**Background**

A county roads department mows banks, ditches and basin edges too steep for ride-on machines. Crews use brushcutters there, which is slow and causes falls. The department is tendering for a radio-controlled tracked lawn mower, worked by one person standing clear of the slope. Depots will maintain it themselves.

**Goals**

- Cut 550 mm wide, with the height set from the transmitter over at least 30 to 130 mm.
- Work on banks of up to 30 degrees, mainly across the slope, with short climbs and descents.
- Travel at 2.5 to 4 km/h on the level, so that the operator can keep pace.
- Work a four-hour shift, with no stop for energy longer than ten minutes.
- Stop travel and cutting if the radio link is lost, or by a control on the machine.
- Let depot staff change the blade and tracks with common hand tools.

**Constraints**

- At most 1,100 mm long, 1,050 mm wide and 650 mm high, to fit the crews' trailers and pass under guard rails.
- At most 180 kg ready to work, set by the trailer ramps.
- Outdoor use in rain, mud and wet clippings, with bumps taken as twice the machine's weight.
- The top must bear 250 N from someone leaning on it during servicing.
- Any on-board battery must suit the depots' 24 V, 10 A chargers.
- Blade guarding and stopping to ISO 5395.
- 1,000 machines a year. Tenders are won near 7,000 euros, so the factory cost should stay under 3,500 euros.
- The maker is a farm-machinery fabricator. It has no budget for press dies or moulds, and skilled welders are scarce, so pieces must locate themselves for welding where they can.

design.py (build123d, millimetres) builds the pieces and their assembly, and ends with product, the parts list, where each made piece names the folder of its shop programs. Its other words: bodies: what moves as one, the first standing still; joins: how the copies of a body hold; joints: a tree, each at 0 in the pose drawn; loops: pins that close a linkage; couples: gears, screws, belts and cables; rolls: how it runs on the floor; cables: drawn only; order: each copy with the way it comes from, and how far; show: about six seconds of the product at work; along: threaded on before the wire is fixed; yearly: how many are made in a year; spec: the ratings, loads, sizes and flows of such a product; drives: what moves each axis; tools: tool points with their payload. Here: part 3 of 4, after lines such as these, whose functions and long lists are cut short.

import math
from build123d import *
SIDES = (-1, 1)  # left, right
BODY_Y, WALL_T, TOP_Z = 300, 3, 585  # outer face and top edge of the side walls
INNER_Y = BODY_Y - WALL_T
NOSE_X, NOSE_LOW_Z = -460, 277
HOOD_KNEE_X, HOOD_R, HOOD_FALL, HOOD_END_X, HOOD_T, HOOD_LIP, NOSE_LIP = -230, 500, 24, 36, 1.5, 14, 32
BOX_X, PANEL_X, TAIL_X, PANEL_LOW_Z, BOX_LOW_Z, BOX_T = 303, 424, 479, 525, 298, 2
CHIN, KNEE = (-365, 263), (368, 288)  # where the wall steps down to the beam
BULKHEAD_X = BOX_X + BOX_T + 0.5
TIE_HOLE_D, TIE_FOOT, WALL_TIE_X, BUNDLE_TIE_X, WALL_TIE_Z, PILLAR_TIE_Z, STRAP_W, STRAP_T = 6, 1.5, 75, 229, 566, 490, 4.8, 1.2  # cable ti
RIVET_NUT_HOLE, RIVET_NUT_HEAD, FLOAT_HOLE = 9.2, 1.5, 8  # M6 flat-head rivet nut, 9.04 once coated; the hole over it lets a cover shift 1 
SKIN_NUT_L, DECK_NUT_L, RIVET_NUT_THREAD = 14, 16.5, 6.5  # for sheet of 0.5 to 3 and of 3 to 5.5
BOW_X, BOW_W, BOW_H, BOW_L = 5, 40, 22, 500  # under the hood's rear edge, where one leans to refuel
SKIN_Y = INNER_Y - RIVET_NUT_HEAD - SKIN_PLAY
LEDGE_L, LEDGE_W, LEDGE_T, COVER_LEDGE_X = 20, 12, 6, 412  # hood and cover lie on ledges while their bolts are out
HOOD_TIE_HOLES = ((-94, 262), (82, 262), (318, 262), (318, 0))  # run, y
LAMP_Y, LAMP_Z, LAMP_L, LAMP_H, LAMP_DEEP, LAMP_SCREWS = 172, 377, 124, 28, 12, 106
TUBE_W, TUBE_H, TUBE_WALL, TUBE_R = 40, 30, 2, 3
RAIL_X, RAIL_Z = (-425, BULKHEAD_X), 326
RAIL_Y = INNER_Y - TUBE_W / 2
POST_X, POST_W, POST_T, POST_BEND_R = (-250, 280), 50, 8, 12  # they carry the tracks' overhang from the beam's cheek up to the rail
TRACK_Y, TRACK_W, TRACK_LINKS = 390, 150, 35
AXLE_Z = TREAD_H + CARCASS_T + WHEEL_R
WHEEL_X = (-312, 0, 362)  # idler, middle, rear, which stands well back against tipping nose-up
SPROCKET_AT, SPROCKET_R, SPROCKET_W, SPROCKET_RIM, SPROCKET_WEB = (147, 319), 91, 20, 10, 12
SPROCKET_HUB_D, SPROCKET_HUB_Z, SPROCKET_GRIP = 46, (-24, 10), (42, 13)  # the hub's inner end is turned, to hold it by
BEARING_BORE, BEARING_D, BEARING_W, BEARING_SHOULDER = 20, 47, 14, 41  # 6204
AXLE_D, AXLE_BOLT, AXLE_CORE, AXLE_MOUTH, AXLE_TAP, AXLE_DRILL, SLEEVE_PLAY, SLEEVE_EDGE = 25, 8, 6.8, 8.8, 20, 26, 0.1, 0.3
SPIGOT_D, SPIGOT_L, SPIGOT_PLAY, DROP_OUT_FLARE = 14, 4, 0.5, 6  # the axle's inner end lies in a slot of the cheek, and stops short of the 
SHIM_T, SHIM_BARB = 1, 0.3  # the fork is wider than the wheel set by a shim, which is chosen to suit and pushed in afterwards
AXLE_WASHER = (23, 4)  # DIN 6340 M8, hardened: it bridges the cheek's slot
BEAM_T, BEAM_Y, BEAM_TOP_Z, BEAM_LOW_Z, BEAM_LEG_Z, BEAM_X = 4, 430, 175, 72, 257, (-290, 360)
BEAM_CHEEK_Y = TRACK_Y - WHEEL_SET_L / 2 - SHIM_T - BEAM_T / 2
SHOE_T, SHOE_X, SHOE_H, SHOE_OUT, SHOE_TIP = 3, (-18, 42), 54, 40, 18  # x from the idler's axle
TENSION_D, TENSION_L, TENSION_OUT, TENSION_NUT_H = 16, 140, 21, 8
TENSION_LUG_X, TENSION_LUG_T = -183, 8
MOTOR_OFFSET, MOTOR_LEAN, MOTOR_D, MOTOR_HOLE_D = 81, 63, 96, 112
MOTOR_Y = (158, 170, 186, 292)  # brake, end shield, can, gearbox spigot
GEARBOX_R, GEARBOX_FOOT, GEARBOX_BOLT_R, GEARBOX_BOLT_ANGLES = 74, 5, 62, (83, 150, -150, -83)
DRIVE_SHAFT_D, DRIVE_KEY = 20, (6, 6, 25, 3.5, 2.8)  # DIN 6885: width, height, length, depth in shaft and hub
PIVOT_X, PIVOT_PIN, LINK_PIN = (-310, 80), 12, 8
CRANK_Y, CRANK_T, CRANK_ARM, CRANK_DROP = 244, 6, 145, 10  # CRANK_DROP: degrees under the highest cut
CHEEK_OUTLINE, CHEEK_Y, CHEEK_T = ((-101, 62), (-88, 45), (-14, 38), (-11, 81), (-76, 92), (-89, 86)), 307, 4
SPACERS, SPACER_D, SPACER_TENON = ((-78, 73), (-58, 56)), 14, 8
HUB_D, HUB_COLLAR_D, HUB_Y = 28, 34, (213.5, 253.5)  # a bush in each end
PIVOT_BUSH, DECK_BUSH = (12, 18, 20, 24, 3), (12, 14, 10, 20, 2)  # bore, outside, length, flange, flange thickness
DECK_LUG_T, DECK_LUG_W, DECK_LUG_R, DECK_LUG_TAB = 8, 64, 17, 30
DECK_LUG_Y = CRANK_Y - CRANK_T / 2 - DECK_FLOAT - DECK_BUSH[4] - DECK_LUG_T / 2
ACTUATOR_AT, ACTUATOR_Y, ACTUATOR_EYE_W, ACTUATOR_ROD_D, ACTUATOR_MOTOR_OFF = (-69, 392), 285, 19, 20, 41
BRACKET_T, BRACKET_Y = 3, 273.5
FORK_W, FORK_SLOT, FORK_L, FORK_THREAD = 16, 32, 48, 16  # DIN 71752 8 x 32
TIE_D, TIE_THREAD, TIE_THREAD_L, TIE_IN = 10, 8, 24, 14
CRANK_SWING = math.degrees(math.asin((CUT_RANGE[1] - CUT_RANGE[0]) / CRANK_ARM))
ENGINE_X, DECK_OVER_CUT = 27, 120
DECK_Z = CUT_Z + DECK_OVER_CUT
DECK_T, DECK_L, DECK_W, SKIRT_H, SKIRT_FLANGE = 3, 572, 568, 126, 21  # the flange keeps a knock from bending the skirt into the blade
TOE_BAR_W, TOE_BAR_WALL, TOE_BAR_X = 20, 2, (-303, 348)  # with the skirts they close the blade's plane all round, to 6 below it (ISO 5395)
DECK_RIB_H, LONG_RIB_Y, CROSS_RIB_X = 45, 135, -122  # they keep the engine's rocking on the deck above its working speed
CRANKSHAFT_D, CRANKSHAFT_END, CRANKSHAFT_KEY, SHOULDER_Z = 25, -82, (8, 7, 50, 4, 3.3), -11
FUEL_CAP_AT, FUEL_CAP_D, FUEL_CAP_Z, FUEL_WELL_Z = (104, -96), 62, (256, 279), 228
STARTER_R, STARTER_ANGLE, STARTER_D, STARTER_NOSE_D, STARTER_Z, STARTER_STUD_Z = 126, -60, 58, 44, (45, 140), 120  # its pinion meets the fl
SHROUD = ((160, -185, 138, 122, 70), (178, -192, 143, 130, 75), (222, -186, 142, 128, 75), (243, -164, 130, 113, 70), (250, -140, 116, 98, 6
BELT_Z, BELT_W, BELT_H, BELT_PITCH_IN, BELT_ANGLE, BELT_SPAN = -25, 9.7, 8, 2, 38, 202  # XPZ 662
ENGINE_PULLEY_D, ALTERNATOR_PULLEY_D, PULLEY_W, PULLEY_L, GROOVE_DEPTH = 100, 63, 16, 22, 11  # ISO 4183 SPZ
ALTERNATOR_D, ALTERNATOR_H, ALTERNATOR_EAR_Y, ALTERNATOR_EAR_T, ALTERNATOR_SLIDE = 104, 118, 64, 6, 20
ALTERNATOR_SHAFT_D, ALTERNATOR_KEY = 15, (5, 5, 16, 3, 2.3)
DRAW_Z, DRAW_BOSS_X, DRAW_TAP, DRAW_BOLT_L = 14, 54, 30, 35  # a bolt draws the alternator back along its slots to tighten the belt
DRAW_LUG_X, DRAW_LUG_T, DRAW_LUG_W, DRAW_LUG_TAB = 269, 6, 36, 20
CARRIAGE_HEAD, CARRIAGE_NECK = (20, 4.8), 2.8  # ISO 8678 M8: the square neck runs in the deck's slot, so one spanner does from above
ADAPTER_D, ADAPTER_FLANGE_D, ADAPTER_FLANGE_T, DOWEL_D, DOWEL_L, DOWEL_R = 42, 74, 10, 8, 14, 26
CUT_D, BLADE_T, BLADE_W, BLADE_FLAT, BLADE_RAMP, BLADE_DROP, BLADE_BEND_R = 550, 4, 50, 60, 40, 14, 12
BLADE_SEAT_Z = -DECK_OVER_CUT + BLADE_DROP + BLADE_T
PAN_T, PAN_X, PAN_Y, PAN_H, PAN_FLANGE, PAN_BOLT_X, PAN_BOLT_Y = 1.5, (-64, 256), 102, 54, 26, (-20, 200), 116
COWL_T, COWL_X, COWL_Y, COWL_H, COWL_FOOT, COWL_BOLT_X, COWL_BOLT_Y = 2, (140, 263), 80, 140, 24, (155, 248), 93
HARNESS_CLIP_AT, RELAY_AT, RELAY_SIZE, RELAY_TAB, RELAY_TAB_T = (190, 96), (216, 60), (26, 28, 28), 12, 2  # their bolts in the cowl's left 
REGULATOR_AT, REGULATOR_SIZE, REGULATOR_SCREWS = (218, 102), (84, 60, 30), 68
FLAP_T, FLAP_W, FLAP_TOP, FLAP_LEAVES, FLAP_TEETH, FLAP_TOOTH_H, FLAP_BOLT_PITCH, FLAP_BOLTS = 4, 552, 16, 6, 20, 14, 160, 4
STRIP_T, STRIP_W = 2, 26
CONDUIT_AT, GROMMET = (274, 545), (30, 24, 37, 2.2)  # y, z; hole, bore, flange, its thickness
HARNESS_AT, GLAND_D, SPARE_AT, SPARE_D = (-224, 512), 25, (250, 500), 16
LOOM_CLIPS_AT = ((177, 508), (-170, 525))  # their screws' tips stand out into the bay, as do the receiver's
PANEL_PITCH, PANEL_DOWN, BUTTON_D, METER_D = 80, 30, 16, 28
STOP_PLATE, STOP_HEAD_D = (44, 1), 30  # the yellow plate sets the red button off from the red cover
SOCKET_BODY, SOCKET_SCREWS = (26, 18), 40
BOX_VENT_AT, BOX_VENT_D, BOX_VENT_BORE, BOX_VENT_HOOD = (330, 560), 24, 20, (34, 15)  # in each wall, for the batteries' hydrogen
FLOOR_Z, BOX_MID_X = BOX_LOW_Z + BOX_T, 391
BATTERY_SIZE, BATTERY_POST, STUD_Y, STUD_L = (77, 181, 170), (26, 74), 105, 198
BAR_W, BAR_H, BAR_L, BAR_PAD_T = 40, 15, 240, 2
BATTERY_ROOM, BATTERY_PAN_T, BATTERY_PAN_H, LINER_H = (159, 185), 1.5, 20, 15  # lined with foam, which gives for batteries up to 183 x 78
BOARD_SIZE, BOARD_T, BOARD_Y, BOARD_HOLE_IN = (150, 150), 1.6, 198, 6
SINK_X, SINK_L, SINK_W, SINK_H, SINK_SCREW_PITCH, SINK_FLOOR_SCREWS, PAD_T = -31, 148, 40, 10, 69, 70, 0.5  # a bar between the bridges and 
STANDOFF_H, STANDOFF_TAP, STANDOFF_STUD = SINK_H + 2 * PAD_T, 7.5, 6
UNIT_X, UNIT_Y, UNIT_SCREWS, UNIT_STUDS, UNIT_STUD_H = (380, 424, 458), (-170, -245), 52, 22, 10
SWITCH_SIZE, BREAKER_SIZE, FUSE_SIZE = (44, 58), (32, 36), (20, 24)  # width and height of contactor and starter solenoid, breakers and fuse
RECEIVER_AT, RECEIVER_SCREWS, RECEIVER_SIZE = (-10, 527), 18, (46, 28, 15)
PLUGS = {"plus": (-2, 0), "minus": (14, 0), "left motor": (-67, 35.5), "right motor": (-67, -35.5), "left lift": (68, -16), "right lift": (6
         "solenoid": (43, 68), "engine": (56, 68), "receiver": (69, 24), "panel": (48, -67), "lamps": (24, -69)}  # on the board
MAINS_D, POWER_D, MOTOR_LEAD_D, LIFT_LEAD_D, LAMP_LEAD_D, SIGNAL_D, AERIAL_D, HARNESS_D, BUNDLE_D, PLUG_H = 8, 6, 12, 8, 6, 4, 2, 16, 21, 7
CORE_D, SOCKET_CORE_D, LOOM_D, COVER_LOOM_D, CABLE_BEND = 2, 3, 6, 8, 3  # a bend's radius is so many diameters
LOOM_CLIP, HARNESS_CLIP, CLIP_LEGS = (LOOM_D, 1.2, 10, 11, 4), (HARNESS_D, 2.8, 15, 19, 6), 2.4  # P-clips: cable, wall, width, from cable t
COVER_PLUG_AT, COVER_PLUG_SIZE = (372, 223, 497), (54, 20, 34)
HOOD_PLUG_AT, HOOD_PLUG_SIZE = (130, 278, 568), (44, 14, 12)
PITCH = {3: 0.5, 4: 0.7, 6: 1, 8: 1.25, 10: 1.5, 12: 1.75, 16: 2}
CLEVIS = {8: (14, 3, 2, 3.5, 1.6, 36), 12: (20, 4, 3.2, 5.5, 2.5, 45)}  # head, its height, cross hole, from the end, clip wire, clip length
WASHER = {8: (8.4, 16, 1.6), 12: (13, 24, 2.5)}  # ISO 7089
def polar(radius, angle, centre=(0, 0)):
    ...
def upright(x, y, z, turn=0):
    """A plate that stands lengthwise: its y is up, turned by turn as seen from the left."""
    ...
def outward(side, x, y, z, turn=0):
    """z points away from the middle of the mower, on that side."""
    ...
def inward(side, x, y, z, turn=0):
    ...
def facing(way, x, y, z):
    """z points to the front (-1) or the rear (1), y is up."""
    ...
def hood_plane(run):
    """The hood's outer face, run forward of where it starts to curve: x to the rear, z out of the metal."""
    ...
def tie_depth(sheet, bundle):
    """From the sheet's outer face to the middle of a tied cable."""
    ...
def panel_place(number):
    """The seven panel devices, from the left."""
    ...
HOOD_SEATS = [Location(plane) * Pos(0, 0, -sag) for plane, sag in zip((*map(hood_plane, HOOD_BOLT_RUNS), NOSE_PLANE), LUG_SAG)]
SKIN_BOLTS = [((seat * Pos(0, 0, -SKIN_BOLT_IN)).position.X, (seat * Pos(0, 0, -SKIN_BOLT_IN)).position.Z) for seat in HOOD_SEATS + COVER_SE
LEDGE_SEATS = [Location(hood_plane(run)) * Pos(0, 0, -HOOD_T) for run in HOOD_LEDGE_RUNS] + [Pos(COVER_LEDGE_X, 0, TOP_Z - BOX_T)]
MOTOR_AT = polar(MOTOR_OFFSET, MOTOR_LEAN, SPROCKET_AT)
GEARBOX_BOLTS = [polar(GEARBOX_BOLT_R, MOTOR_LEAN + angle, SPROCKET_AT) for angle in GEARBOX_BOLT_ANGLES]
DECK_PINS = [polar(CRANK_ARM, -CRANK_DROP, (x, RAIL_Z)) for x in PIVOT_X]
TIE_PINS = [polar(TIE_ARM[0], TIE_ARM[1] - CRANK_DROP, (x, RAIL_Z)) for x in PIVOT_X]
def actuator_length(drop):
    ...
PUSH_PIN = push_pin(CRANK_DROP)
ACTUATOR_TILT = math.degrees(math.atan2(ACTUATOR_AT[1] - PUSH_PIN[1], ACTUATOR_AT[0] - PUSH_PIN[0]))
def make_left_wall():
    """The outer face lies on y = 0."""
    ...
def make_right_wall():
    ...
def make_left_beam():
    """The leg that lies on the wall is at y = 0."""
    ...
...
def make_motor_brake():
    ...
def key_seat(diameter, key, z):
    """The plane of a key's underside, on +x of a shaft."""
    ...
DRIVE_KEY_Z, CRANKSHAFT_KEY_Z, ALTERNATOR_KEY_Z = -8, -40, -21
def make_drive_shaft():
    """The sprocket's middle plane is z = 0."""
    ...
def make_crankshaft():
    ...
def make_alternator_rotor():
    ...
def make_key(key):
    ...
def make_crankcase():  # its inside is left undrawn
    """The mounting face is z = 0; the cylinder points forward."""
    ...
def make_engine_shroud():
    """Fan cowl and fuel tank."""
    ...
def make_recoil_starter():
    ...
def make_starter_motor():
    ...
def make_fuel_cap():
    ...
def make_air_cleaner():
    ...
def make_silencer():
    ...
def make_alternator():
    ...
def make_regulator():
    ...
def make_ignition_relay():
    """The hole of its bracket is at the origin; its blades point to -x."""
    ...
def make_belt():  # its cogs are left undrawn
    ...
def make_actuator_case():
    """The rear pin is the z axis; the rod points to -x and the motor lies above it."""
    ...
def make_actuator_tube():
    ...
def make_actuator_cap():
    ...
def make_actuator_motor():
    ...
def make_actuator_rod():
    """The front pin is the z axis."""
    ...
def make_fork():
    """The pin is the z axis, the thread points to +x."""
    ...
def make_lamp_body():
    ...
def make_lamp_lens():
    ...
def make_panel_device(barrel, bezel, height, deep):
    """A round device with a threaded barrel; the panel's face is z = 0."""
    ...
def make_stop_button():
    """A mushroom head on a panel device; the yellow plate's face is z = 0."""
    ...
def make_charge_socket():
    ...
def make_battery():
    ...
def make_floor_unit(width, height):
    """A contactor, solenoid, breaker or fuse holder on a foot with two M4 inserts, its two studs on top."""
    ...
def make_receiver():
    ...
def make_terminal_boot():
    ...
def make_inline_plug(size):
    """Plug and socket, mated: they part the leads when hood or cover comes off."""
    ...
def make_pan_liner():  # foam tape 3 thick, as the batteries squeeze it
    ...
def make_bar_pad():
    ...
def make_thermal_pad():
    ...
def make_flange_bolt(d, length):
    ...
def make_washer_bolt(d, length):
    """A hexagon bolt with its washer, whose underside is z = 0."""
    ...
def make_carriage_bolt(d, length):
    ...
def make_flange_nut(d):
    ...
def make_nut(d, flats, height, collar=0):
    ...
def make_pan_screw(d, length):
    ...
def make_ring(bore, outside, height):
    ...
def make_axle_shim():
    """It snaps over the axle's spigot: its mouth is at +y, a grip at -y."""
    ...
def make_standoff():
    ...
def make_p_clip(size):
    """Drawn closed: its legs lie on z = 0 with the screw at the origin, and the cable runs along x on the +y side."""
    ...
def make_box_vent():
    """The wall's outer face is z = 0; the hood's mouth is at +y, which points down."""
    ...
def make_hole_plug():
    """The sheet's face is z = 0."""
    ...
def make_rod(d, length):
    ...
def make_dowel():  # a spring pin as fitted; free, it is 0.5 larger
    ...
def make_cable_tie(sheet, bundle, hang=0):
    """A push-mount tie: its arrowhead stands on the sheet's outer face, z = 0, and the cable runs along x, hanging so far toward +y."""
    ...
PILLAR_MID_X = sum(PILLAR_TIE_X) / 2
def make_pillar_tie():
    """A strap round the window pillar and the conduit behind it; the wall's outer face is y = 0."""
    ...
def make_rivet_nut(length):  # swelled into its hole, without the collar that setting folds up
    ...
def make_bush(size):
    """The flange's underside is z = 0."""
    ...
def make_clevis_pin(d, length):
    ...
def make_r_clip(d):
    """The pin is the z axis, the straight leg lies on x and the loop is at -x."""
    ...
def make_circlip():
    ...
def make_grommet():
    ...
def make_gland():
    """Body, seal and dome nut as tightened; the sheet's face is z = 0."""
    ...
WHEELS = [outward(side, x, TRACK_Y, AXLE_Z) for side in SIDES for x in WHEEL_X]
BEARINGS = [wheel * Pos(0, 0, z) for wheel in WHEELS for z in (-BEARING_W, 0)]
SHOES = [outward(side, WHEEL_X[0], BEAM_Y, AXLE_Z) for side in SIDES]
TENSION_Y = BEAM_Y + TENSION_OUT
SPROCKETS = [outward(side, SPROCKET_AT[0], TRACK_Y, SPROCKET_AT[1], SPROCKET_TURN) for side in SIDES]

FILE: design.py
CRANKS = [[upright(x, side * CRANK_Y, RAIL_Z, -CRANK_DROP) for side in SIDES] for x in PIVOT_X]
ACTUATORS = [upright(ACTUATOR_AT[0], side * ACTUATOR_Y, ACTUATOR_AT[1], ACTUATOR_TILT) for side in SIDES]
DECK = Pos(ENGINE_X, 0, DECK_Z)
ALTERNATOR = DECK * Pos(BELT_SPAN, 0)
FLAPS = [DECK * seat for seat in FLAP_SEATS]
LAMPS = [facing(-1, NOSE_X, side * LAMP_Y, LAMP_Z) for side in SIDES]
LAMP_HOLES = [lamp * Pos(side * LAMP_SCREWS / 2, 0) for lamp in LAMPS for side in SIDES]
SOCKET_HOLES = [panel_place(6) * Pos(0, side * SOCKET_SCREWS / 2) for side in SIDES]
COWL = DECK * Pos(0, 0, RIVET_NUT_HEAD)
REGULATOR = COWL * outward(1, REGULATOR_AT[0], COWL_Y, REGULATOR_AT[1])
HARNESS_SEAT, RELAY = [COWL * outward(-1, x, COWL_Y, z) for x, z in (HARNESS_CLIP_AT, RELAY_AT)]
STARTER = DECK * Pos(*polar(STARTER_R, STARTER_ANGLE))
RECEIVER, GLAND = [facing(1, BULKHEAD_X + BOX_T, *at) for at in (RECEIVER_AT, HARNESS_AT)]
LOOM_SEATS = [facing(1, BULKHEAD_X + BOX_T, *at) * Rot(0, 0, 180) for at in LOOM_CLIPS_AT]
BAR_Z = FLOOR_Z + BATTERY_PAN_T + BATTERY_SIZE[2] + BAR_PAD_T
BATTERIES = [Pos(BOX_MID_X + side * BATTERY_SIZE[0] / 2, 0, FLOOR_Z + BATTERY_PAN_T) * Rot(0, 0, 90 - 90 * side) for side in SIDES]
FLIP = Rot(180, 0, 0)
BLADE_TURN = Rot(0, 0, 90)

# Clevis pins: piece, diameter, length, places of the heads with the turn of the clip
PINS = (("Pivot pin", PIVOT_PIN, 100, [outward(side, x, BODY_Y, RAIL_Z) for side in SIDES for x in PIVOT_X]),
        ("Deck pin", PIVOT_PIN, 30, [outward(side, x, CRANK_Y + CRANK_T / 2, z) for side in SIDES for x, z in DECK_PINS]),
        ("Fork pin", LINK_PIN, 24, [outward(side, x, CRANK_Y + FORK_W / 2, z, -90) for side in SIDES for x, z in TIE_PINS]),
        ("Rod pin", LINK_PIN, 75, [outward(side, PUSH_PIN[0], CHEEK_Y + CHEEK_T / 2, PUSH_PIN[1], 180) for side in SIDES]),
        ("Actuator pin", LINK_PIN, 35, [outward(side, ACTUATOR_AT[0], BODY_Y, ACTUATOR_AT[1], -90) for side in SIDES]))


def clips(d):
    return [head * Pos(0, 0, CLEVIS[d][3] - length) for _, size, length, heads in PINS if size == d for head in heads]


if __name__ == "__main__":
    pins = {name: (make_clevis_pin(d, length), heads) for name, d, length, heads in PINS}
    cheek, tension_lug, rail, bracket, hood_lug = make_beam_cheek(), make_tension_lug(), make_side_rail(), make_actuator_bracket(), make_hood_lug()
    track, wheel, sprocket, axle, sleeve, shoe = make_track(), make_wheel(), make_sprocket(), make_axle(), make_axle_sleeve(), make_tension_shoe()
    inner_ring, outer_ring, circlip = make_ring(BEARING_BORE, 28.6, BEARING_W), make_ring(29, BEARING_D, BEARING_W), make_circlip()
    tension_rod, tension_nut = make_rod(TENSION_D, TENSION_L), make_nut(TENSION_D, 24, TENSION_NUT_H)
    gearbox, motor_can, motor_shield, motor_brake, drive_shaft, drive_key = make_gearbox(), make_motor_can(), make_motor_shield(), make_motor_brake(), make_drive_shaft(), make_key(DRIVE_KEY)
    sprocket_washer, sprocket_nut = make_ring(13, 37, 3), make_nut(12, 18, 10.8, 3.6)
    front_crank, rear_crank, crank_cheek, spacer, hub, pivot_bush = make_front_crank(), make_rear_crank(), make_crank_cheek(), make_crank_spacer(), make_crank_hub(), make_bush(PIVOT_BUSH)

    tie_rod, fork, fork_nut, deck_lug, rear_deck_lug, deck_bush = make_tie_rod(), make_fork(), make_nut(TIE_THREAD, 13, 4), make_deck_lug(), make_rear_deck_lug(), make_bush(DECK_BUSH)
    actuator_case, actuator_tube, actuator_cap, actuator_motor, actuator_rod = make_actuator_case(), make_actuator_tube(), make_actuator_cap(), make_actuator_motor(), make_actuator_rod()
    large_clip, small_clip, skin_nut, deck_nut, strip, dowel = make_r_clip(PIVOT_PIN), make_r_clip(LINK_PIN), make_rivet_nut(SKIN_NUT_L), make_rivet_nut(DECK_NUT_L), make_flap_strip(), make_dowel()
    large_washer, small_washer, hood_tie, wall_tie = make_ring(*WASHER[PIVOT_PIN]), make_ring(*WASHER[LINK_PIN]), make_cable_tie(HOOD_T, LAMP_LEAD_D), make_cable_tie(WALL_T, LIFT_LEAD_D)
    m6_bolt, m8_bolt, m4_nut, m6_nut, m8_nut = make_flange_bolt(6, 20), make_flange_bolt(8, 20), make_flange_nut(4), make_flange_nut(6), make_flange_nut(8)
    m3_screw, m4_screw, lamp_screw, socket_screw, m3_nut = make_pan_screw(3, 8), make_pan_screw(4, 10), make_pan_screw(4, 16), make_pan_screw(3, 10), make_nut(3, 5.5, 2.4, 1.6)
    lamp_body, lamp_lens, battery, stud, breaker, standoff, grommet = make_lamp_body(), make_lamp_lens(), make_battery(), make_rod(6, STUD_L), make_floor_unit(*BREAKER_SIZE), make_standoff(), make_grommet()
    button, button_nut, pillar_tie = make_panel_device(BUTTON_D, 19, 2.5, 26), make_nut(BUTTON_D, 19, 2.5), make_pillar_tie()
    bundle_tie, boot, fuse_holder, m6_lock_nut = make_cable_tie(WALL_T, BUNDLE_D, WALL_TIE_Z - CONDUIT_AT[1]), make_terminal_boot(), make_floor_unit(*FUSE_SIZE), make_nut(6, 10, 5.2, 1.8)
    wall_post, ledge, shim, washer_bolt, carriage_bolt, toe_bar, long_rib = make_wall_post(), make_ledge(), make_axle_shim(), make_washer_bolt(8, 20), make_carriage_bolt(8, 20), make_toe_bar(), make_long_rib()
    heavy_switch, thermal_pad, loom_clip, clip_screw, receiver_screw = make_floor_unit(*SWITCH_SIZE), make_thermal_pad(), make_p_clip(LOOM_CLIP), make_pan_screw(4, 25), make_pan_screw(3, 25)
    box_vent = make_box_vent()
    assembly = Compound(children=[
        Pos(0, -BODY_Y, 0) * make_left_wall(),  # Left wall-1
        Pos(0, BODY_Y, 0) * make_right_wall(),  # Right wall-1
        Pos(0, -BODY_Y, 0) * make_left_beam(),  # Left beam-1
        Pos(0, BODY_Y, 0) * make_right_beam(),  # Right beam-1
        *[upright(0, side * BEAM_CHEEK_Y, 0) * cheek for side in SIDES],  # Beam cheek
        *[Location(Plane((TENSION_LUG_X, side * BEAM_Y, AXLE_Z), x_dir=(0, 0, -side), z_dir=(1, 0, 0))) * tension_lug for side in SIDES],  # Tension lug
        *[Pos(RAIL_X[0], side * RAIL_Y, RAIL_Z) * rail for side in SIDES],  # Side rail
        *[Pos(x, side * INNER_Y, RAIL_Z - TUBE_H / 2) * Rot(0, 0, 90 - 90 * side) * wall_post for side in SIDES for x in POST_X],  # Wall post
        *[seat * Pos(0, side * (INNER_Y - LEDGE_W / 2)) * Rot(0, 0, 90 - 90 * side) * ledge for side in SIDES for seat in LEDGE_SEATS],  # Ledge
        Pos(RAIL_X[0] + TUBE_W / 2, -CROSS_TUBE_L[0] / 2, RAIL_Z) * Rot(0, 0, 90) * make_front_tube(),  # Front tube-1
        Pos(KNEE[0] - TUBE_W / 2, -INNER_Y, BOX_LOW_Z - TUBE_H / 2) * Rot(0, 0, 90) * make_rear_tube(),  # Rear tube-1
        *[upright(ACTUATOR_AT[0], side * BRACKET_Y, ACTUATOR_AT[1]) * bracket for side in SIDES],  # Actuator bracket
        Pos(0, 0, 0) * make_box_tray(),  # Box tray-1
        Pos(0, 0, 0) * make_box_cover(),  # Box cover-1
        Pos(0, 0, 0) * make_hood(),  # Hood-1
        Pos(BOW_X, 0, TOP_Z - HOOD_T) * make_hood_bow(),  # Hood bow-1
        *[seat * Pos(0, side * SKIN_Y, -HOOD_T) * Rot(0, 0, 90 - 90 * side) * hood_lug for side in SIDES for seat in HOOD_SEATS],  # Hood lug
        *[outward(side, x, SKIN_Y, z) * skin_nut for side in SIDES for x, z in SKIN_BOLTS],  # Skin rivet nut
        *[outward(side, x, BODY_Y, z) * m6_bolt for side in SIDES for x, z in SKIN_BOLTS],  # Skin bolt
        *[Location(hood_plane(run)) * Pos(0, y) * Rot(0, 0, 0 if y else 90) * hood_tie for run, y in HOOD_TIE_HOLES],  # Hood tie
        *[outward(side, WALL_TIE_X, BODY_Y, WALL_TIE_Z) * wall_tie for side in SIDES],  # Wall tie
        *[outward(side, BUNDLE_TIE_X, BODY_Y, WALL_TIE_Z, 90 - 90 * side) * bundle_tie for side in SIDES],  # Bundle tie
        *[Pos(PILLAR_MID_X, side * BODY_Y, PILLAR_TIE_Z) * Rot(0, 0, 90 + 90 * side) * pillar_tie for side in SIDES],  # Pillar tie
        *[outward(side, BOX_VENT_AT[0], BODY_Y, BOX_VENT_AT[1], 90 - 90 * side) * box_vent for side in SIDES],  # Box vent
        *[Pos(0, side * TRACK_Y, AXLE_Z) * track for side in SIDES],  # Track
        *[place * wheel for place in WHEELS],  # Wheel
        *[place * outer_ring for place in BEARINGS],  # Bearing outer ring
        *[place * inner_ring for place in BEARINGS],  # Bearing inner ring
        *[place * Pos(0, 0, BEARING_W + 0.05) * circlip for place in WHEELS],  # Circlip
        *[place * axle for place in WHEELS],  # Axle
        *[place * Pos(0, 0, BEARING_W) * sleeve for place in WHEELS],  # Axle sleeve
        *[outward(side, x, BEAM_Y + SHOE_T * (x == WHEEL_X[0]), AXLE_Z) * m8_bolt for side in SIDES for x in WHEEL_X],  # Outer axle bolt
        *[upright(x, side * (BEAM_CHEEK_Y + (BEAM_T + SHIM_T) / 2), AXLE_Z) * shim for side in SIDES for x in WHEEL_X],  # Axle shim
        *[inward(side, x, BEAM_CHEEK_Y - BEAM_T / 2, AXLE_Z) * washer_bolt for side in SIDES for x in WHEEL_X],  # Inner axle bolt
        *[place * shoe for place in SHOES],  # Tension shoe
        *[facing(-1, WHEEL_X[0] + SHOE_X[1] - 2 * SHOE_T, side * TENSION_Y, AXLE_Z) * tension_rod for side in SIDES],  # Tension rod
        *[facing(way, TENSION_LUG_X + way * TENSION_LUG_T / 2, side * TENSION_Y, AXLE_Z) * tension_nut for side in SIDES for way in SIDES],  # Tension nut
        *[outward(side, SPROCKET_AT[0], BODY_Y, SPROCKET_AT[1], MOTOR_LEAN) * gearbox for side in SIDES],  # Gearbox
        *[outward(side, MOTOR_AT[0], MOTOR_Y[2], MOTOR_AT[1]) * motor_can for side in SIDES],  # Motor can
        *[outward(side, MOTOR_AT[0], MOTOR_Y[1], MOTOR_AT[1]) * motor_shield for side in SIDES],  # Motor end shield
        *[outward(side, MOTOR_AT[0], MOTOR_Y[0], MOTOR_AT[1], 90) * motor_brake for side in SIDES],  # Motor brake
        *[place * drive_shaft for place in SPROCKETS],  # Drive shaft
        *[inward(side, x, INNER_Y, z) * m8_bolt for side in SIDES for x, z in GEARBOX_BOLTS],  # Gearbox bolt
        *[place * Location(key_seat(DRIVE_SHAFT_D, DRIVE_KEY, DRIVE_KEY_Z)) * drive_key for place in SPROCKETS],  # Sprocket key
        *[place * sprocket for place in SPROCKETS],  # Sprocket
        *[place * Pos(0, 0, SPROCKET_HUB_Z[1]) * sprocket_washer for place in SPROCKETS],  # Sprocket washer
        *[place * Pos(0, 0, SPROCKET_HUB_Z[1] + 3) * sprocket_nut for place in SPROCKETS],  # Sprocket nut
        *[place * front_crank for place in CRANKS[0]],  # Front crank
        *[place * rear_crank for place in CRANKS[1]],  # Rear crank
        *[upright(PIVOT_X[0], side * CHEEK_Y, RAIL_Z, -CRANK_DROP) * crank_cheek for side in SIDES],  # Crank cheek
        *[outward(side, at.X, CRANK_Y + CRANK_T / 2, at.Z) * spacer for side in SIDES for at in [(CRANKS[0][0] * Pos(*hole)).position for hole in SPACERS]],  # Crank spacer
        *[outward(side, x, HUB_Y[0], RAIL_Z) * hub for side in SIDES for x in PIVOT_X],  # Crank hub
        *[outward(side, x, HUB_Y[1], RAIL_Z) * pivot_bush for side in SIDES for x in PIVOT_X],  # Outer pivot bush
        *[inward(side, x, HUB_Y[0], RAIL_Z) * pivot_bush for side in SIDES for x in PIVOT_X],  # Inner pivot bush
        *[facing(1, TIE_PINS[0][0] + FORK_L - TIE_IN, side * CRANK_Y, TIE_PINS[0][1]) * tie_rod for side in SIDES],  # Tie rod
        *[upright(x, side * CRANK_Y, z, turn) * fork for side in SIDES for (x, z), turn in zip(TIE_PINS, (0, 180))],  # Fork
        *[facing(way, x + way * FORK_L, side * CRANK_Y, z) * fork_nut for side in SIDES for (x, z), way in zip(TIE_PINS, (1, -1))],  # Fork nut
        *[place * actuator_case for place in ACTUATORS],  # Actuator case
        *[place * actuator_tube for place in ACTUATORS],  # Actuator tube
        *[place * actuator_cap for place in ACTUATORS],  # Actuator cap
        *[place * actuator_motor for place in ACTUATORS],  # Actuator motor
        *[place * Pos(-actuator_length(CRANK_DROP), 0) * actuator_rod for place in ACTUATORS],  # Actuator rod
        *[place * pins["Pivot pin"][0] for place in pins["Pivot pin"][1]],  # Pivot pin
        *[place * pins["Deck pin"][0] for place in pins["Deck pin"][1]],  # Deck pin
        *[place * pins["Fork pin"][0] for place in pins["Fork pin"][1]],  # Fork pin
        *[place * pins["Rod pin"][0] for place in pins["Rod pin"][1]],  # Rod pin
        *[place * pins["Actuator pin"][0] for place in pins["Actuator pin"][1]],  # Actuator pin
        *[place * Pos(0, 0, CLEVIS[PIVOT_PIN][4] / 2 + 0.1) * large_washer for place in clips(PIVOT_PIN)],  # Large washer
        *[place * Pos(0, 0, CLEVIS[LINK_PIN][4] / 2 + 0.05) * small_washer for place in clips(LINK_PIN)],  # Small washer
        *[place * large_clip for place in clips(PIVOT_PIN)],  # Large clip
        *[place * small_clip for place in clips(LINK_PIN)],  # Small clip
        DECK * make_deck(),  # Deck-1
        *[DECK * upright(0, side * LONG_RIB_Y, 0) * long_rib for side in SIDES],  # Long rib
        DECK * facing(1, CROSS_RIB_X, 0, 0) * make_cross_rib(),  # Cross rib-1
        *[DECK * Pos(x, 0, TOE_BAR_W / 2 - SKIRT_H) * toe_bar for x in TOE_BAR_X],  # Toe bar
        DECK * facing(1, DRAW_LUG_X, 0, DRAW_Z) * make_draw_lug(),  # Draw lug-1
        *[upright(DECK_PINS[0][0], side * DECK_LUG_Y, DECK_PINS[0][1]) * deck_lug for side in SIDES],  # Deck lug
        *[upright(DECK_PINS[1][0], side * DECK_LUG_Y, DECK_PINS[1][1]) * rear_deck_lug for side in SIDES],  # Rear deck lug
        *[outward(side, DECK_PINS[0][0], DECK_LUG_Y + DECK_LUG_T / 2, DECK_PINS[0][1]) * deck_bush for side in SIDES],  # Deck bush
        DECK * make_crankcase(),  # Crankcase-1
        DECK * make_engine_shroud(),  # Engine shroud-1
        DECK * Pos(0, 0, SHROUD[-1][0]) * make_recoil_starter(),  # Recoil starter-1
        DECK * Pos(*FUEL_CAP_AT, FUEL_CAP_Z[0]) * make_fuel_cap(),  # Fuel cap-1
        DECK * make_air_cleaner(),  # Air cleaner-1
        DECK * make_silencer(),  # Silencer-1
        STARTER * make_starter_motor(),  # Starter motor-1
        DECK * make_crankshaft(),  # Crankshaft-1
        *[DECK * Pos(x, y, -DECK_T) * FLIP * m8_bolt for x, y in ENGINE_BOLTS],  # Engine bolt
        DECK * Location(key_seat(CRANKSHAFT_D, CRANKSHAFT_KEY, CRANKSHAFT_KEY_Z)) * make_key(CRANKSHAFT_KEY),  # Crankshaft key-1
        DECK * Pos(0, 0, SHOULDER_Z - PULLEY_L) * make_engine_pulley(),  # Engine pulley-1
        DECK * Pos(0, 0, BLADE_SEAT_Z) * make_blade_adapter(),  # Blade adapter-1
        *[DECK * Pos(0, side * DOWEL_R, BLADE_SEAT_Z + ADAPTER_FLANGE_T - DOWEL_L) * dowel for side in SIDES],  # Blade dowel
        DECK * Pos(0, 0, -DECK_OVER_CUT) * BLADE_TURN * make_blade(),  # Blade-1
        DECK * Pos(0, 0, BLADE_SEAT_Z - BLADE_T) * FLIP * make_ring(10.5, 30, 2.5),  # Blade washer-1
        DECK * Pos(0, 0, BLADE_SEAT_Z - BLADE_T - 2.5) * FLIP * make_flange_bolt(10, 50),  # Blade bolt-1
        ALTERNATOR * make_alternator(),  # Alternator-1
        ALTERNATOR * make_alternator_rotor(),  # Alternator rotor-1
        *[ALTERNATOR * Pos(0, side * ALTERNATOR_EAR_Y, -DECK_T) * FLIP * carriage_bolt for side in SIDES],  # Alternator bolt
        *[ALTERNATOR * Pos(0, side * ALTERNATOR_EAR_Y, ALTERNATOR_EAR_T) * m8_nut for side in SIDES],  # Alternator nut
        DECK * facing(1, DRAW_LUG_X + DRAW_LUG_T / 2, 0, DRAW_Z) * make_flange_bolt(8, DRAW_BOLT_L),  # Draw bolt-1
        ALTERNATOR * Location(key_seat(ALTERNATOR_SHAFT_D, ALTERNATOR_KEY, ALTERNATOR_KEY_Z)) * make_key(ALTERNATOR_KEY),  # Alternator key-1
        ALTERNATOR * Pos(0, 0, SHOULDER_Z - PULLEY_L) * make_alternator_pulley(),  # Alternator pulley-1
        ALTERNATOR * Pos(0, 0, SHOULDER_Z - PULLEY_L) * FLIP * make_flange_nut(10),  # Pulley nut-1
        DECK * Pos(0, 0, BELT_Z) * make_belt(),  # Belt-1
        DECK * Pos(0, 0, -DECK_T - RIVET_NUT_HEAD) * make_belt_pan(),  # Belt pan-1
        *[DECK * Pos(x, y, -DECK_T) * FLIP * deck_nut for x, y in PAN_BOLTS],  # Pan rivet nut
        *[DECK * Pos(x, y, -DECK_T - RIVET_NUT_HEAD - PAN_T) * FLIP * m6_bolt for x, y in PAN_BOLTS],  # Pan bolt
        COWL * make_alternator_cowl(),  # Alternator cowl-1
        *[DECK * Pos(x, y) * deck_nut for x, y in COWL_BOLTS],  # Cowl rivet nut
        *[DECK * Pos(x, y, RIVET_NUT_HEAD + COWL_T) * m6_bolt for x, y in COWL_BOLTS],  # Cowl bolt
        REGULATOR * make_regulator(),  # Regulator-1
        *[REGULATOR * Pos(side * REGULATOR_SCREWS / 2, 0, -COWL_T) * FLIP * m4_screw for side in SIDES],  # Regulator screw
        HARNESS_SEAT * make_p_clip(HARNESS_CLIP),  # Harness clip-1
        RELAY * make_ignition_relay(),  # Ignition relay-1
        *[seat * Pos(0, 0, grip) * m6_bolt for seat, grip in ((HARNESS_SEAT, CLIP_LEGS), (RELAY, RELAY_TAB_T))],  # Bracket bolt
        *[seat * Pos(0, 0, -COWL_T) * FLIP * m6_nut for seat in (HARNESS_SEAT, RELAY)],  # Bracket nut
        FLAPS[0] * make_front_flap(),  # Front flap-1
        FLAPS[1] * make_rear_flap(),  # Rear flap-1
        *[place * Pos(0, 0, FLAP_T) * strip for place in FLAPS],  # Flap strip
        *[place * Pos(at, 0, FLAP_T + STRIP_T) * m6_bolt for place in FLAPS for at in FLAP_BOLT_Y],  # Flap bolt
        *[place * Pos(at, 0, -DECK_T) * FLIP * m6_lock_nut for place in FLAPS for at in FLAP_BOLT_Y],  # Flap nut
        *[place * lamp_body for place in LAMPS],  # Lamp body
        *[place * Pos(0, 0, LAMP_DEEP) * lamp_lens for place in LAMPS],  # Lamp lens
        *[place * Pos(0, 0, LAMP_DEEP - 3) * lamp_screw for place in LAMP_HOLES],  # Lamp screw
        *[place * Pos(0, 0, -HOOD_T) * FLIP * m4_nut for place in LAMP_HOLES],  # Lamp nut
        panel_place(0) * make_panel_device(METER_D, 37, 4, 30),  # Voltmeter-1
        panel_place(0) * Pos(0, 0, -BOX_T) * FLIP * make_nut(METER_D, 33, 5),  # Voltmeter nut-1
        panel_place(1) * button,  # Charge lamp-1
        panel_place(2) * button,  # Light switch-1
        panel_place(3) * make_ring(BUTTON_D + 0.3, *STOP_PLATE),  # Stop plate-1
        panel_place(3) * Pos(0, 0, STOP_PLATE[1]) * make_stop_button(),  # Engine stop button-1
        panel_place(4) * button,  # Start button-1
        panel_place(5) * button,  # Main switch-1
        *[panel_place(number) * Pos(0, 0, -BOX_T) * FLIP * button_nut for number in range(1, 6)],  # Panel nut
        panel_place(6) * make_charge_socket(),  # Charging socket-1
        *[place * Pos(0, 0, 3) * socket_screw for place in SOCKET_HOLES],  # Socket screw
        *[place * Pos(0, 0, -BOX_T) * FLIP * m3_nut for place in SOCKET_HOLES],  # Socket nut
        RECEIVER * make_receiver(),  # Receiver-1
        *[facing(1, BULKHEAD_X + BOX_T + RECEIVER_SIZE[2], *at) * receiver_screw for at in RECEIVER_HOLES],  # Receiver screw
        *[seat * loom_clip for seat in LOOM_SEATS],  # Loom clip
        *[seat * Pos(0, 0, CLIP_LEGS) * clip_screw for seat in LOOM_SEATS],  # Clip screw
        *[facing(-1, BULKHEAD_X, side * CONDUIT_AT[0], CONDUIT_AT[1]) * grommet for side in SIDES],  # Grommet
        facing(-1, BULKHEAD_X, *SPARE_AT) * make_hole_plug(),  # Hole plug-1
        GLAND * make_gland(),  # Cable gland-1
        GLAND * Pos(0, 0, -BOX_T) * FLIP * make_nut(GLAND_D, 32, 6),  # Gland nut-1
        Pos(*HOOD_PLUG_AT) * make_inline_plug(HOOD_PLUG_SIZE),  # Hood plug-1
        Pos(*COVER_PLUG_AT) * make_inline_plug(COVER_PLUG_SIZE),  # Cover plug-1
        Pos(BOX_MID_X, 0, FLOOR_Z) * make_battery_pan(),  # Battery pan-1
        Pos(BOX_MID_X, 0, FLOOR_Z + BATTERY_PAN_H - LINER_H) * make_pan_liner(),  # Pan liner-1
        *[place * battery for place in BATTERIES],  # Battery
        *[place * Pos(BATTERY_POST[0], side * BATTERY_POST[1], BATTERY_SIZE[2]) * boot for place in BATTERIES for side in SIDES],  # Terminal boot
        Pos(BOX_MID_X, 0, BAR_Z) * make_battery_bar(),  # Battery bar-1
        Pos(BOX_MID_X, 0, BAR_Z) * make_bar_pad(),  # Bar pad-1
        *[Pos(BOX_MID_X, side * STUD_Y, BOX_LOW_Z - 9 + STUD_L) * stud for side in SIDES],  # Battery stud
        *[Pos(BOX_MID_X, side * STUD_Y) * seat * m6_nut for side in SIDES for seat in (Pos(0, 0, FLOOR_Z), Pos(0, 0, BOX_LOW_Z) * FLIP)],  # Stud nut
        *[Pos(BOX_MID_X, side * STUD_Y, BAR_Z + BOX_T) * m6_lock_nut for side in SIDES],  # Bar nut
        Pos(*CONTACTOR_AT, FLOOR_Z) * heavy_switch,  # Contactor-1
        Pos(*SOLENOID_AT, FLOOR_Z) * heavy_switch,  # Starter solenoid-1
        Pos(*MAIN_BREAKER_AT, FLOOR_Z) * breaker,  # Main breaker-1
        Pos(*CHARGE_BREAKER_AT, FLOOR_Z) * breaker,  # Charge breaker-1
        Pos(*CONTROL_FUSE_AT, FLOOR_Z) * fuse_holder,  # Control fuse-1
        Pos(*SOCKET_FUSE_AT, FLOOR_Z) * fuse_holder,  # Socket fuse-1
        *[Pos(x, y, BOX_LOW_Z) * FLIP * m4_screw for x, y in UNIT_HOLES],  # Unit screw
        BOARD * make_control_board(),  # Control board-1
        *[BOARD * Pos(SINK_X, 0, -under) * thermal_pad for under in (PAD_T, STANDOFF_H)],  # Thermal pad
        BOARD * Pos(SINK_X, 0, -PAD_T) * make_heat_sink(),  # Heat sink-1
        *[BOARD * Pos(x, y, BOARD_T) * m3_screw for x, y in BOARD_HOLES + SINK_HOLES],  # Board screw

        *[Pos(x, y, FLOOR_Z) * standoff for x, y in STANDOFFS_AT],  # Standoff
        *[Pos(x, y, BOX_LOW_Z) * FLIP * m4_screw for x, y in SINK_SCREWS_AT],  # Sink screw
    ])


# ---------------------------------------------------------------- product

RED, BLACK, ZINC, YELLOW_ZINC = "#e0201e paint", "black paint", "zinc steel", "brass"  # the bolts are yellow-passivated zinc
S235, S355, DC01, C45, IRON, EPDM, EXTRUSION = "mild steel S235", "structural steel S355", "steel DC01", "steel C45", "cast iron", "rubber EPDM", "aluminium 6063-T6"
BLADE_STEEL = "alloy steel 42CrMo4"
UP, DOWN, FRONT, REAR = [0, 0, 1], [0, 0, -1], [-1, 0, 0], [1, 0, 0]
HANDS = ((1, -1, "left"), (2, 1, "right"))  # number of the copy, side, name
GEARMOTOR = "brushed DC gear motor 24 V 350 W 3000 rpm, 37:1, offset output, with spring brake and hand release"
ACTUATOR = "electric linear actuator 24 V, 1500 N, 6 mm/s, stroke 75, with end switches"
ENGINE = "four-stroke petrol motor 196 cc, 7.5 hp, vertical shaft 25 mm, recoil start and 24 V 400 W geared starter"
DYNAMO = "belt-driven alternator 28 V 30 A, shaft 15 mm"
LAMP = "LED light bar 24 V 6 W"
GLAND_UNIT = "cable gland M25 x 1.5, cable 9 to 17 mm, nylon, IP68"
PIVOT_BUSHES = ("Outer pivot bush", "Inner pivot bush")
BEARING = f"ball bearing 6204-2RS C3, sealed, {BEARING_BORE} x {BEARING_D} x {BEARING_W}"


def made(name, material, finish, folder=None):
    return {name: {"folder": folder or name.lower().replace(" ", "_"), "material": material, "finish": finish}}


def bought(name, what, material, finish, grams, **more):
    return {name: {"bought": what, "material": material, "finish": finish, "grams": grams, **more}}


def thread(male, d, start, end, at=(0, 0), pitch=None):
    return {"male": male, "d": d, "pitch": pitch or PITCH[d], "from": [*at, start], "to": [*at, end]}


def flange_bolts(d, length, grams, *names):
    what = f"serrated hex flange bolt M{d} x {length}, class 8.8, zinc plated, DIN 6921"
    return {name: bought(name, what, "steel, class 8.8", YELLOW_ZINC, grams, threads=[thread(True, d, -min(2 * PITCH[d], length), -length)])[name] for name in names}


def flange_nuts(d, grams, *names):
    what = f"serrated hexagon flange nut DIN 6923 M{d}, class 8, zinc"
    return {name: bought(name, what, "steel, class 8", ZINC, grams, threads=[thread(False, d, 0, d)])[name] for name in names}


def standard(what, *names):
    return {name: {"bought": what} for name in names}


def panel_device(name, what, finish):
    return bought(name, what, "stainless steel 304", finish, 16, threads=[thread(True, BUTTON_D, 0, -15, pitch=1)])


def floor_unit(name, what, grams):
    return bought(name, what, "bakelite", "black plastic", grams, threads=[thread(False, 4, 0, 8, (0, side * UNIT_SCREWS / 2)) for side in SIDES])


def copies(name, *numbers):
    return [f"{name}-{number}" for number in numbers]


def all_of(name, count):
    return copies(name, *range(1, count + 1))


def share(name, hand, each):
    """The copies on one side, of a piece that has so many a side."""
    return copies(name, *range((hand - 1) * each + 1, hand * each + 1))


def put(names, way=None, travel=60):
    names = [names] if isinstance(names, str) else names
    return {"put": names, "from": list(way), "travel": travel} if way else {"put": names}


def group(name, steps, way=None, travel=60):
    return [{"group": name, "steps": steps}, put("@" + name, way, travel)]


def hinge(name, on, moves, x, y, z, axis=(0, 1, 0), **more):
    return {"name": name, "type": "hinge", "on": on, "moves": moves, "at": [x, y, z], "axis": list(axis), **more}


def lead(d, *corners, finish="black plastic", last=("frame", 0)):
    """A cable that runs straight from corner to corner, and rounds each; last: the body that carries so many of its last corners."""
    corners, radius = [Vector(corner) for corner in corners], CABLE_BEND * d
    ways = [(b - a).normalized() for a, b in zip(corners, corners[1:])]
    owners = ["frame"] * (len(corners) - last[1]) + [last[0]] * last[1]
    through = []
    for owner, corner, a, b in zip(owners, corners, ways[:1] + ways, ways + ways[-1:]):
        half, midway = math.asin((b - a).length / 2), (a + b).normalized()
        bend = [(corner, midway)]
        if half > 0.1:
            reach, bulge = radius * math.tan(half), radius * (1 / math.cos(half) - 1)
            bend = [(corner - a * reach, a), (corner + (b - a).normalized() * bulge, midway), (corner + b * reach, b)]
        through += [[owner, list(at), list(way)] for at, way in bend]
    return {"d": d, "finish": finish, "through": through}


def spot(place, x=0, y=0, z=0):
    return (place * Pos(x, y, z)).position


def rising(foot, z):
    """A cable's end on a terminal, and the corner above it."""
    x, y, _ = foot
    return [Vector(foot), Vector(x, y, z)]


def plug(name, z):
    return rising(spot(BOARD, *PLUGS[name], BOARD_T + PLUG_H), z)


def post(number, side, z):
    """Terminal of the front (0) or rear (1) battery on the left or right."""
    return rising(spot(BATTERIES[number], BATTERY_POST[0], side * (2 * number - 1) * BATTERY_POST[1], BATTERY_SIZE[2] + 6), z)


def unit_stud(at, size, side, z):
    return rising((at[0], at[1] + side * UNIT_STUDS / 2, FLOOR_Z + size[1] + UNIT_STUD_H), z)


def coil_tag(at, side):
    """A cable's end on the coil of contactor or solenoid, and the corner before it."""
    return [Vector(at[0] - SWITCH_SIZE[0] / 2 - ahead, at[1] + side * 8, FLOOR_Z + 45) for ahead in (0, 16)]


def clipped(seat, size, way):
    """The cable's middle in a P-clip, that far along."""
    return spot(seat, way, size[3], size[0] / 2 + size[1])


def under_hood(run, y):
    return spot(Location(hood_plane(run)), 0, y, -tie_depth(HOOD_T, LAMP_LEAD_D))


PIECES = {
    **made("Left wall", S235, RED), **made("Right wall", S235, RED), **made("Left beam", S235, RED), **made("Right beam", S235, RED),
    **made("Beam cheek", S235, RED), **made("Tension lug", S235, RED), **made("Side rail", S235, RED), **made("Front tube", S235, RED), **made("Rear tube", S235, RED),
    **made("Actuator bracket", S235, RED), **made("Box tray", DC01, RED), **made("Box cover", DC01, RED), **made("Hood", DC01, RED), **made("Hood lug", DC01, RED), **made("Hood bow", DC01, RED),
    **made("Wall post", S235, RED), **made("Ledge", S235, RED),
    **made("Wheel", IRON, BLACK), **made("Sprocket", IRON, BLACK), **made("Axle", C45, ZINC), **made("Axle sleeve", S235, ZINC), **made("Tension shoe", S235, RED),
    **made("Front crank", S235, RED), **made("Rear crank", S235, RED), **made("Crank cheek", S235, RED), **made("Crank spacer", S355, RED), **made("Crank hub", S235, RED),
    **made("Tie rod", C45, BLACK), **made("Deck", S235, RED), **made("Deck lug", S235, RED), **made("Belt pan", DC01, RED), **made("Alternator cowl", DC01, RED),
    **made("Rear deck lug", S235, RED), **made("Draw lug", S235, RED), **made("Long rib", S235, RED), **made("Cross rib", S235, RED), **made("Toe bar", S235, RED),
    **made("Front flap", EPDM, "black rubber"), **made("Rear flap", EPDM, "black rubber"), **made("Flap strip", DC01, BLACK),
    **made("Engine pulley", C45, ZINC), **made("Alternator pulley", C45, ZINC), **made("Blade adapter", C45, ZINC),
    **made("Blade", BLADE_STEEL, BLACK),
    **made("Battery pan", DC01, RED), **made("Battery bar", DC01, BLACK), **made("Control board", "FR4", "green plastic"), **made("Heat sink", EXTRUSION, "aluminium"),
    **bought("Track", "steel-corded rubber track 150 x 60 x 35", "rubber", "black rubber", 8500),
    **bought("Bearing outer ring", BEARING, "bearing steel 100Cr6", "steel", 72), **bought("Bearing inner ring", BEARING, "bearing steel 100Cr6", "steel", 34),
    **bought("Circlip", "bore circlip DIN 472 47 x 1.75, groove 49.5 x 1.85", "spring steel", "blackened steel", 6.5, flexible=True),
    **bought("Axle shim", f"snap-on shim clip {SPIGOT_D} x {AXLE_D} x {SHIM_T}, from a set of 0.5 to 1.5", "stainless spring steel 301", "stainless steel", 3, flexible=True),
    **bought("Inner axle bolt", "hexagon bolt M8 x 20 with hardened washer 23 x 4 (DIN 6340) and locking patch, class 8.8, zinc plated", "steel, class 8.8", YELLOW_ZINC, 24,
             threads=[thread(True, 8, 0, AXLE_WASHER[1] - 20)]),
    **bought("Alternator bolt", "carriage bolt with short square neck M8 x 20, ISO 8678, class 8.8, zinc plated", "steel, class 8.8", ZINC, 15, threads=[thread(True, 8, -CARRIAGE_NECK - 2, -20)]),
    **bought("Tension rod", f"threaded rod DIN 976 M{TENSION_D} x {TENSION_L}, unplated", S235, "blackened steel", 200, threads=[thread(True, TENSION_D, 0, -TENSION_L)]),
    **standard(f"ISO4035 M{TENSION_D}", "Tension nut"), **standard(f"ISO4035 M{TIE_THREAD}", "Fork nut"), **standard("ISO7040 M12", "Sprocket nut"),
    **bought("Gearbox", GEARMOTOR, "aluminium", "aluminium", 2400, threads=[thread(False, 8, 0, 22, polar(GEARBOX_BOLT_R, angle)) for angle in GEARBOX_BOLT_ANGLES]),
    **bought("Motor can", GEARMOTOR, "steel", BLACK, 2900), **bought("Motor end shield", GEARMOTOR, "aluminium", "aluminium", 200), **bought("Motor brake", GEARMOTOR, "steel", BLACK, 400),
    **bought("Drive shaft", GEARMOTOR, "steel", "steel", 310, threads=[thread(True, 12, SPROCKET_HUB_Z[1], SPROCKET_HUB_Z[1] + 21)]),
    **bought("Sprocket key", "parallel key DIN6885 A 6 x 6 x 25, steel C45", C45, "steel", 7),
    **bought("Crankshaft key", "parallel key DIN6885 A 8 x 7 x 50, steel C45", C45, "steel", 21),
    **bought("Alternator key", "parallel key DIN6885 A 5 x 5 x 16, steel C45", C45, "steel", 3),
    **bought("Sprocket washer", "large washer ISO7093 M12, 37 x 3, zinc steel", ZINC, ZINC, 22), **bought("Blade washer", "large washer ISO7093 M10, 30 x 2.5, zinc steel", ZINC, ZINC, 12),
    **{name: bought(name, "flanged sintered bush 12 x 18 x 20, flange 24 x 3", "sintered bronze SINT-A50, oil-soaked", "bronze", 23)[name] for name in PIVOT_BUSHES},
    **bought("Deck bush", "flanged plain bush 12 x 14 x 10, flange 20 x 2, plastic", "filled pa6 with solid lubricant", "dark grey plastic", 0.8),
    **bought("Fork", "fork head DIN 71752 8 x 32, M8, zinc-plated", ZINC, YELLOW_ZINC, 54,
             threads=[{"male": False, "d": TIE_THREAD, "pitch": PITCH[TIE_THREAD], "from": [FORK_L, 0, 0], "to": [FORK_L - FORK_THREAD, 0, 0]}]),
    **bought("Actuator case", ACTUATOR, "zinc", "light grey paint", 260), **bought("Actuator tube", ACTUATOR, "aluminium", "aluminium", 200), **bought("Actuator cap", ACTUATOR, "PA6", "black plastic", 8),
    **bought("Actuator motor", ACTUATOR, "steel", ZINC, 270), **bought("Actuator rod", ACTUATOR, "aluminium", "aluminium", 130),
    **{name: bought(name, f"clevis pin ISO2341 B {d} x {length}, hardened and tempered, zinc-plated", "alloy steel 42CrMo4", ZINC, round(0.0062 * d * d * (length + d)))[name] for name, d, length, _ in PINS},
    **standard(f"ISO7089 M{PIVOT_PIN}", "Large washer"), **standard(f"ISO7089 M{LINK_PIN}", "Small washer"),
    **{name: bought(name, f"push-mount cable tie 4.8 wide for a 6 mm hole in {sheet} mm sheet", "PA6", "black plastic", 0.4, flexible=True)[name] for name, sheet in (("Hood tie", HOOD_T), ("Wall tie", WALL_T), ("Bundle tie", WALL_T))},
    **bought("Pillar tie", "cable tie 4.8 x 120, cut flush", "PA6", "black plastic", 0.7, flexible=True),
    **bought("Large clip", "R-clip 2.5 mm, for 9 to 13 mm pin, DIN11024, zinc-plated", "spring steel", ZINC, 4.1, flexible=True),
    **bought("Small clip", "R-clip 1.6 mm, for 6 to 8 mm pin, DIN11024, zinc-plated", "spring steel", ZINC, 1.3, flexible=True),
    **bought("Crankcase", ENGINE, "aluminium", "aluminium", 9100, threads=[thread(False, 8, 0, 22, at) for at in ENGINE_BOLTS]),
    **bought("Engine shroud", ENGINE, "HDPE", "#b81c24 plastic", 1200), **bought("Recoil starter", ENGINE, "PA6", "black plastic", 550), **bought("Fuel cap", ENGINE, "HDPE", "black plastic", 50),
    **bought("Air cleaner", ENGINE, "PP", "black plastic", 350), **bought("Silencer", ENGINE, "steel", BLACK, 750), **bought("Starter motor", ENGINE, "steel", BLACK, 900),
    **bought("Crankshaft", ENGINE, "steel", "steel", 980, threads=[thread(False, 10, CRANKSHAFT_END, CRANKSHAFT_END + 30)]),
    **bought("Alternator", DYNAMO, "aluminium", "aluminium", 2900,
             threads=[{"male": False, "d": 8, "pitch": PITCH[8], "from": [DRAW_BOSS_X, 0, DRAW_Z], "to": [DRAW_BOSS_X - DRAW_TAP, 0, DRAW_Z]}]),
    **bought("Alternator rotor", DYNAMO, "steel", "steel", 280, threads=[thread(True, 10, SHOULDER_Z - PULLEY_L + 1, SHOULDER_Z - PULLEY_L - 12)]),
    **bought("Regulator", "rectifier and regulator 28 V 30 A, with charge lamp output", "aluminium", BLACK, 260, threads=[thread(False, 4, 0, 12, (side * REGULATOR_SCREWS / 2, 0)) for side in SIDES]),
    **bought("Ignition relay", "sealed relay with bracket, 24 V coil, normally closed contact 20 A", "PA6", "black plastic", 35),
    **bought("Harness clip", f"P-clip {HARNESS_D} mm, band 15 wide, rubber-lined steel, M6", ZINC, "black rubber", 14),
    **bought("Loom clip", f"nylon cable clamp for a {LOOM_D} mm cable and an M4 screw", "PA6", "black plastic", 0.6),
    **bought("Belt", "cogged V-belt XPZ 662, 9.7 x 8", "rubber", "black rubber", 43),
    **bought("Blade dowel", f"slotted spring pin ISO 8752 {DOWEL_D} x {DOWEL_L}, heavy duty", "spring steel", "blackened steel", 3.2),
    **flange_bolts(6, 20, 9, "Skin bolt", "Pan bolt", "Cowl bolt", "Flap bolt", "Bracket bolt"), **flange_bolts(10, 50, 45, "Blade bolt"),
    **flange_bolts(8, 20, 17, "Outer axle bolt", "Gearbox bolt", "Engine bolt"), **flange_bolts(8, DRAW_BOLT_L, 22, "Draw bolt"),
    **flange_nuts(4, 1.3, "Lamp nut"), **flange_nuts(6, 3.8, "Stud nut", "Bracket nut"), **flange_nuts(8, 8, "Alternator nut"), **flange_nuts(10, 13, "Pulley nut"),
    **{name: bought(name, f"blind rivet nut M6, flat head, sheet {grip}, steel", ZINC, ZINC, 4.5, threads=[thread(False, 6, RIVET_NUT_THREAD - length, -length)])[name]
       for name, grip, length in (("Skin rivet nut", "0.5-3", SKIN_NUT_L), ("Pan rivet nut", "3-5.5", DECK_NUT_L), ("Cowl rivet nut", "3-5.5", DECK_NUT_L))},
    **standard("ISO7045 M3x8", "Board screw"), **standard("ISO7045 M3x25", "Receiver screw"), **standard("ISO7045 M3x10", "Socket screw"), **standard("ISO10511 M3", "Socket nut"), **standard("ISO7040 M6", "Flap nut", "Bar nut"),
    **standard("ISO7045 M4x10", "Regulator screw", "Unit screw", "Sink screw"), **standard("ISO7045 M4x16", "Lamp screw"), **standard("ISO7045 M4x25", "Clip screw"), **standard(f"ROD M6x{STUD_L}", "Battery stud"),
    **bought("Standoff", f"male-female hexagon standoff M3 x {STANDOFF_H:g} + {STANDOFF_STUD}, 5.5 across flats, brass", "brass", "brass", 2.4,
             threads=[thread(True, 3, 0, -STANDOFF_STUD), thread(False, 3, STANDOFF_H, STANDOFF_H - STANDOFF_TAP)]),
    **bought("Lamp body", LAMP, "aluminium", BLACK, 80), **bought("Lamp lens", LAMP, "PC", "light grey plastic", 6),
    **bought("Voltmeter", "round panel voltmeter 6-33 V, 28 mm barrel", "ABS", "black plastic", 22, threads=[thread(True, METER_D, 0, -20, pitch=1.5)]),
    **bought("Voltmeter nut", "plastic lock nut M28x1.5", "PA6", "black plastic", 2, threads=[thread(False, METER_D, 0, 5, pitch=1.5)]),
    **panel_device("Charge lamp", "flush LED signal light 24 V, red, 16 mm stainless barrel", "dark red plastic"),
    **panel_device("Light switch", "panel push button 16 mm, latching, flush, 3 A", "stainless steel"),
    **panel_device("Engine stop button", "emergency stop button 16 mm, red 30 mm mushroom head, latching, turn to release, two poles normally closed, 5 A", "red plastic"),
    **bought("Stop plate", "self-adhesive yellow plate for a 16 mm emergency stop button, 44 x 1", "ABS", "#f5c400 plastic", 1.5),
    **panel_device("Start button", "panel push button 16 mm, momentary, flush, 3 A, black", BLACK),
    **panel_device("Main switch", "panel push button 16 mm, latching, flush, two poles, 5 A", "stainless steel"),
    **bought("Panel nut", "hex lock nut M16x1, 19 across flats, 2.5 high", "nickel brass", "nickel", 2.4, threads=[thread(False, BUTTON_D, 0, 2.5, pitch=1)]),
    **bought("Charging socket", "charging socket 24 V 15 A with flap", "PA6", "black plastic", 18),
    **bought("Receiver", "2.4 GHz six-channel radio receiver 5 V, with 600 mm aerial lead", "ABS", "black plastic", 15),
    **bought("Grommet", "rubber grommet for a 30 mm hole, 30 x 24, 2 mm panel", "rubber", "black rubber", 4.2, flexible=True),
    **bought("Cable gland", GLAND_UNIT, "PA6", "black plastic", 19, threads=[thread(True, GLAND_D, 0, -9, pitch=1.5)]),
    **bought("Gland nut", "plastic lock nut M25x1.5", "PA6", "black plastic", 2.8, threads=[thread(False, GLAND_D, 0, 6, pitch=1.5)]),
    **bought("Hood plug", "sealed two-pole inline plug and socket, keyed, 14 A", "PA6", "black plastic", 9),
    **bought("Cover plug", "sealed twelve-pole inline plug and socket, keyed, 15 A", "PA6", "grey plastic", 45),
    **bought("Box vent", "hooded vent with self-adhesive flange, for a 24 mm hole, bore 20", "PA6", "black plastic", 8),
    **bought("Hole plug", f"hole plug {SPARE_D} mm, flat head 20, panel 0.8 to 3.2", "PA6", "black plastic", 1, flexible=True),
    **bought("Terminal boot", "rubber boot for a 14 mm battery terminal", "rubber", "black rubber", 2),
    **floor_unit("Control fuse", "bolt-down holder with blade fuse 32 V 3 A", 25), **floor_unit("Socket fuse", "bolt-down holder with blade fuse 32 V 15 A", 25),
    **bought("Battery", "sealed lead-acid battery 12 V 24 Ah, 181 x 77 x 170", "ABS", "black plastic", 6200),
    **floor_unit("Contactor", "DC contactor 100 A, 24 V coil with suppressor", 260), **floor_unit("Starter solenoid", "starter solenoid 150 A, 24 V coil", 240),
    **floor_unit("Main breaker", "thermal circuit breaker 32 V 100 A", 80), **floor_unit("Charge breaker", "thermal circuit breaker 32 V 40 A", 70),
    **bought("Pan liner", f"self-adhesive closed-cell foam tape {LINER_H} x 3, cut to 680", "foam", "black rubber", 4),
    **bought("Bar pad", "self-adhesive EPDM tape 30 x 2, cut to 170", "rubber", "black rubber", 12),
    **bought("Thermal pad", f"thermal pad {SINK_L} x {SINK_W} x {PAD_T}, 3 W/mK", "silicone", "grey rubber", 8),
}

ENGINE_PARTS = ["Crankcase-1", "Engine shroud-1", "Recoil starter-1", "Fuel cap-1", "Air cleaner-1", "Silencer-1", "Starter motor-1"]
ACTUATOR_PARTS = ("Actuator case", "Actuator tube", "Actuator cap", "Actuator motor")
PANEL_DEVICES = ["Voltmeter-1", "Charge lamp-1", "Light switch-1", "Engine stop button-1", "Start button-1", "Main switch-1", "Charging socket-1"]
HOOD_NUTS = copies("Skin rivet nut", 1, 2, 3, 4), copies("Skin rivet nut", 8, 9, 10, 11)
COVER_NUTS = copies("Skin rivet nut", 5, 6, 7), copies("Skin rivet nut", 12, 13, 14)
DECK_WELDS = [*all_of("Long rib", 2), "Cross rib-1", *all_of("Toe bar", 2), *all_of("Deck lug", 2), *all_of("Rear deck lug", 2), "Draw lug-1"]
FRONT_DECK_PINS = copies("Deck pin", 1, 3) + copies("Large washer", 5, 7) + copies("Large clip", 5, 7)
STROKE = [actuator_length(drop) - actuator_length(CRANK_DROP) for drop in (CRANK_SWING, 0)]
PUSH_WAY = [-math.cos(math.radians(ACTUATOR_TILT)), 0, -math.sin(math.radians(ACTUATOR_TILT))]
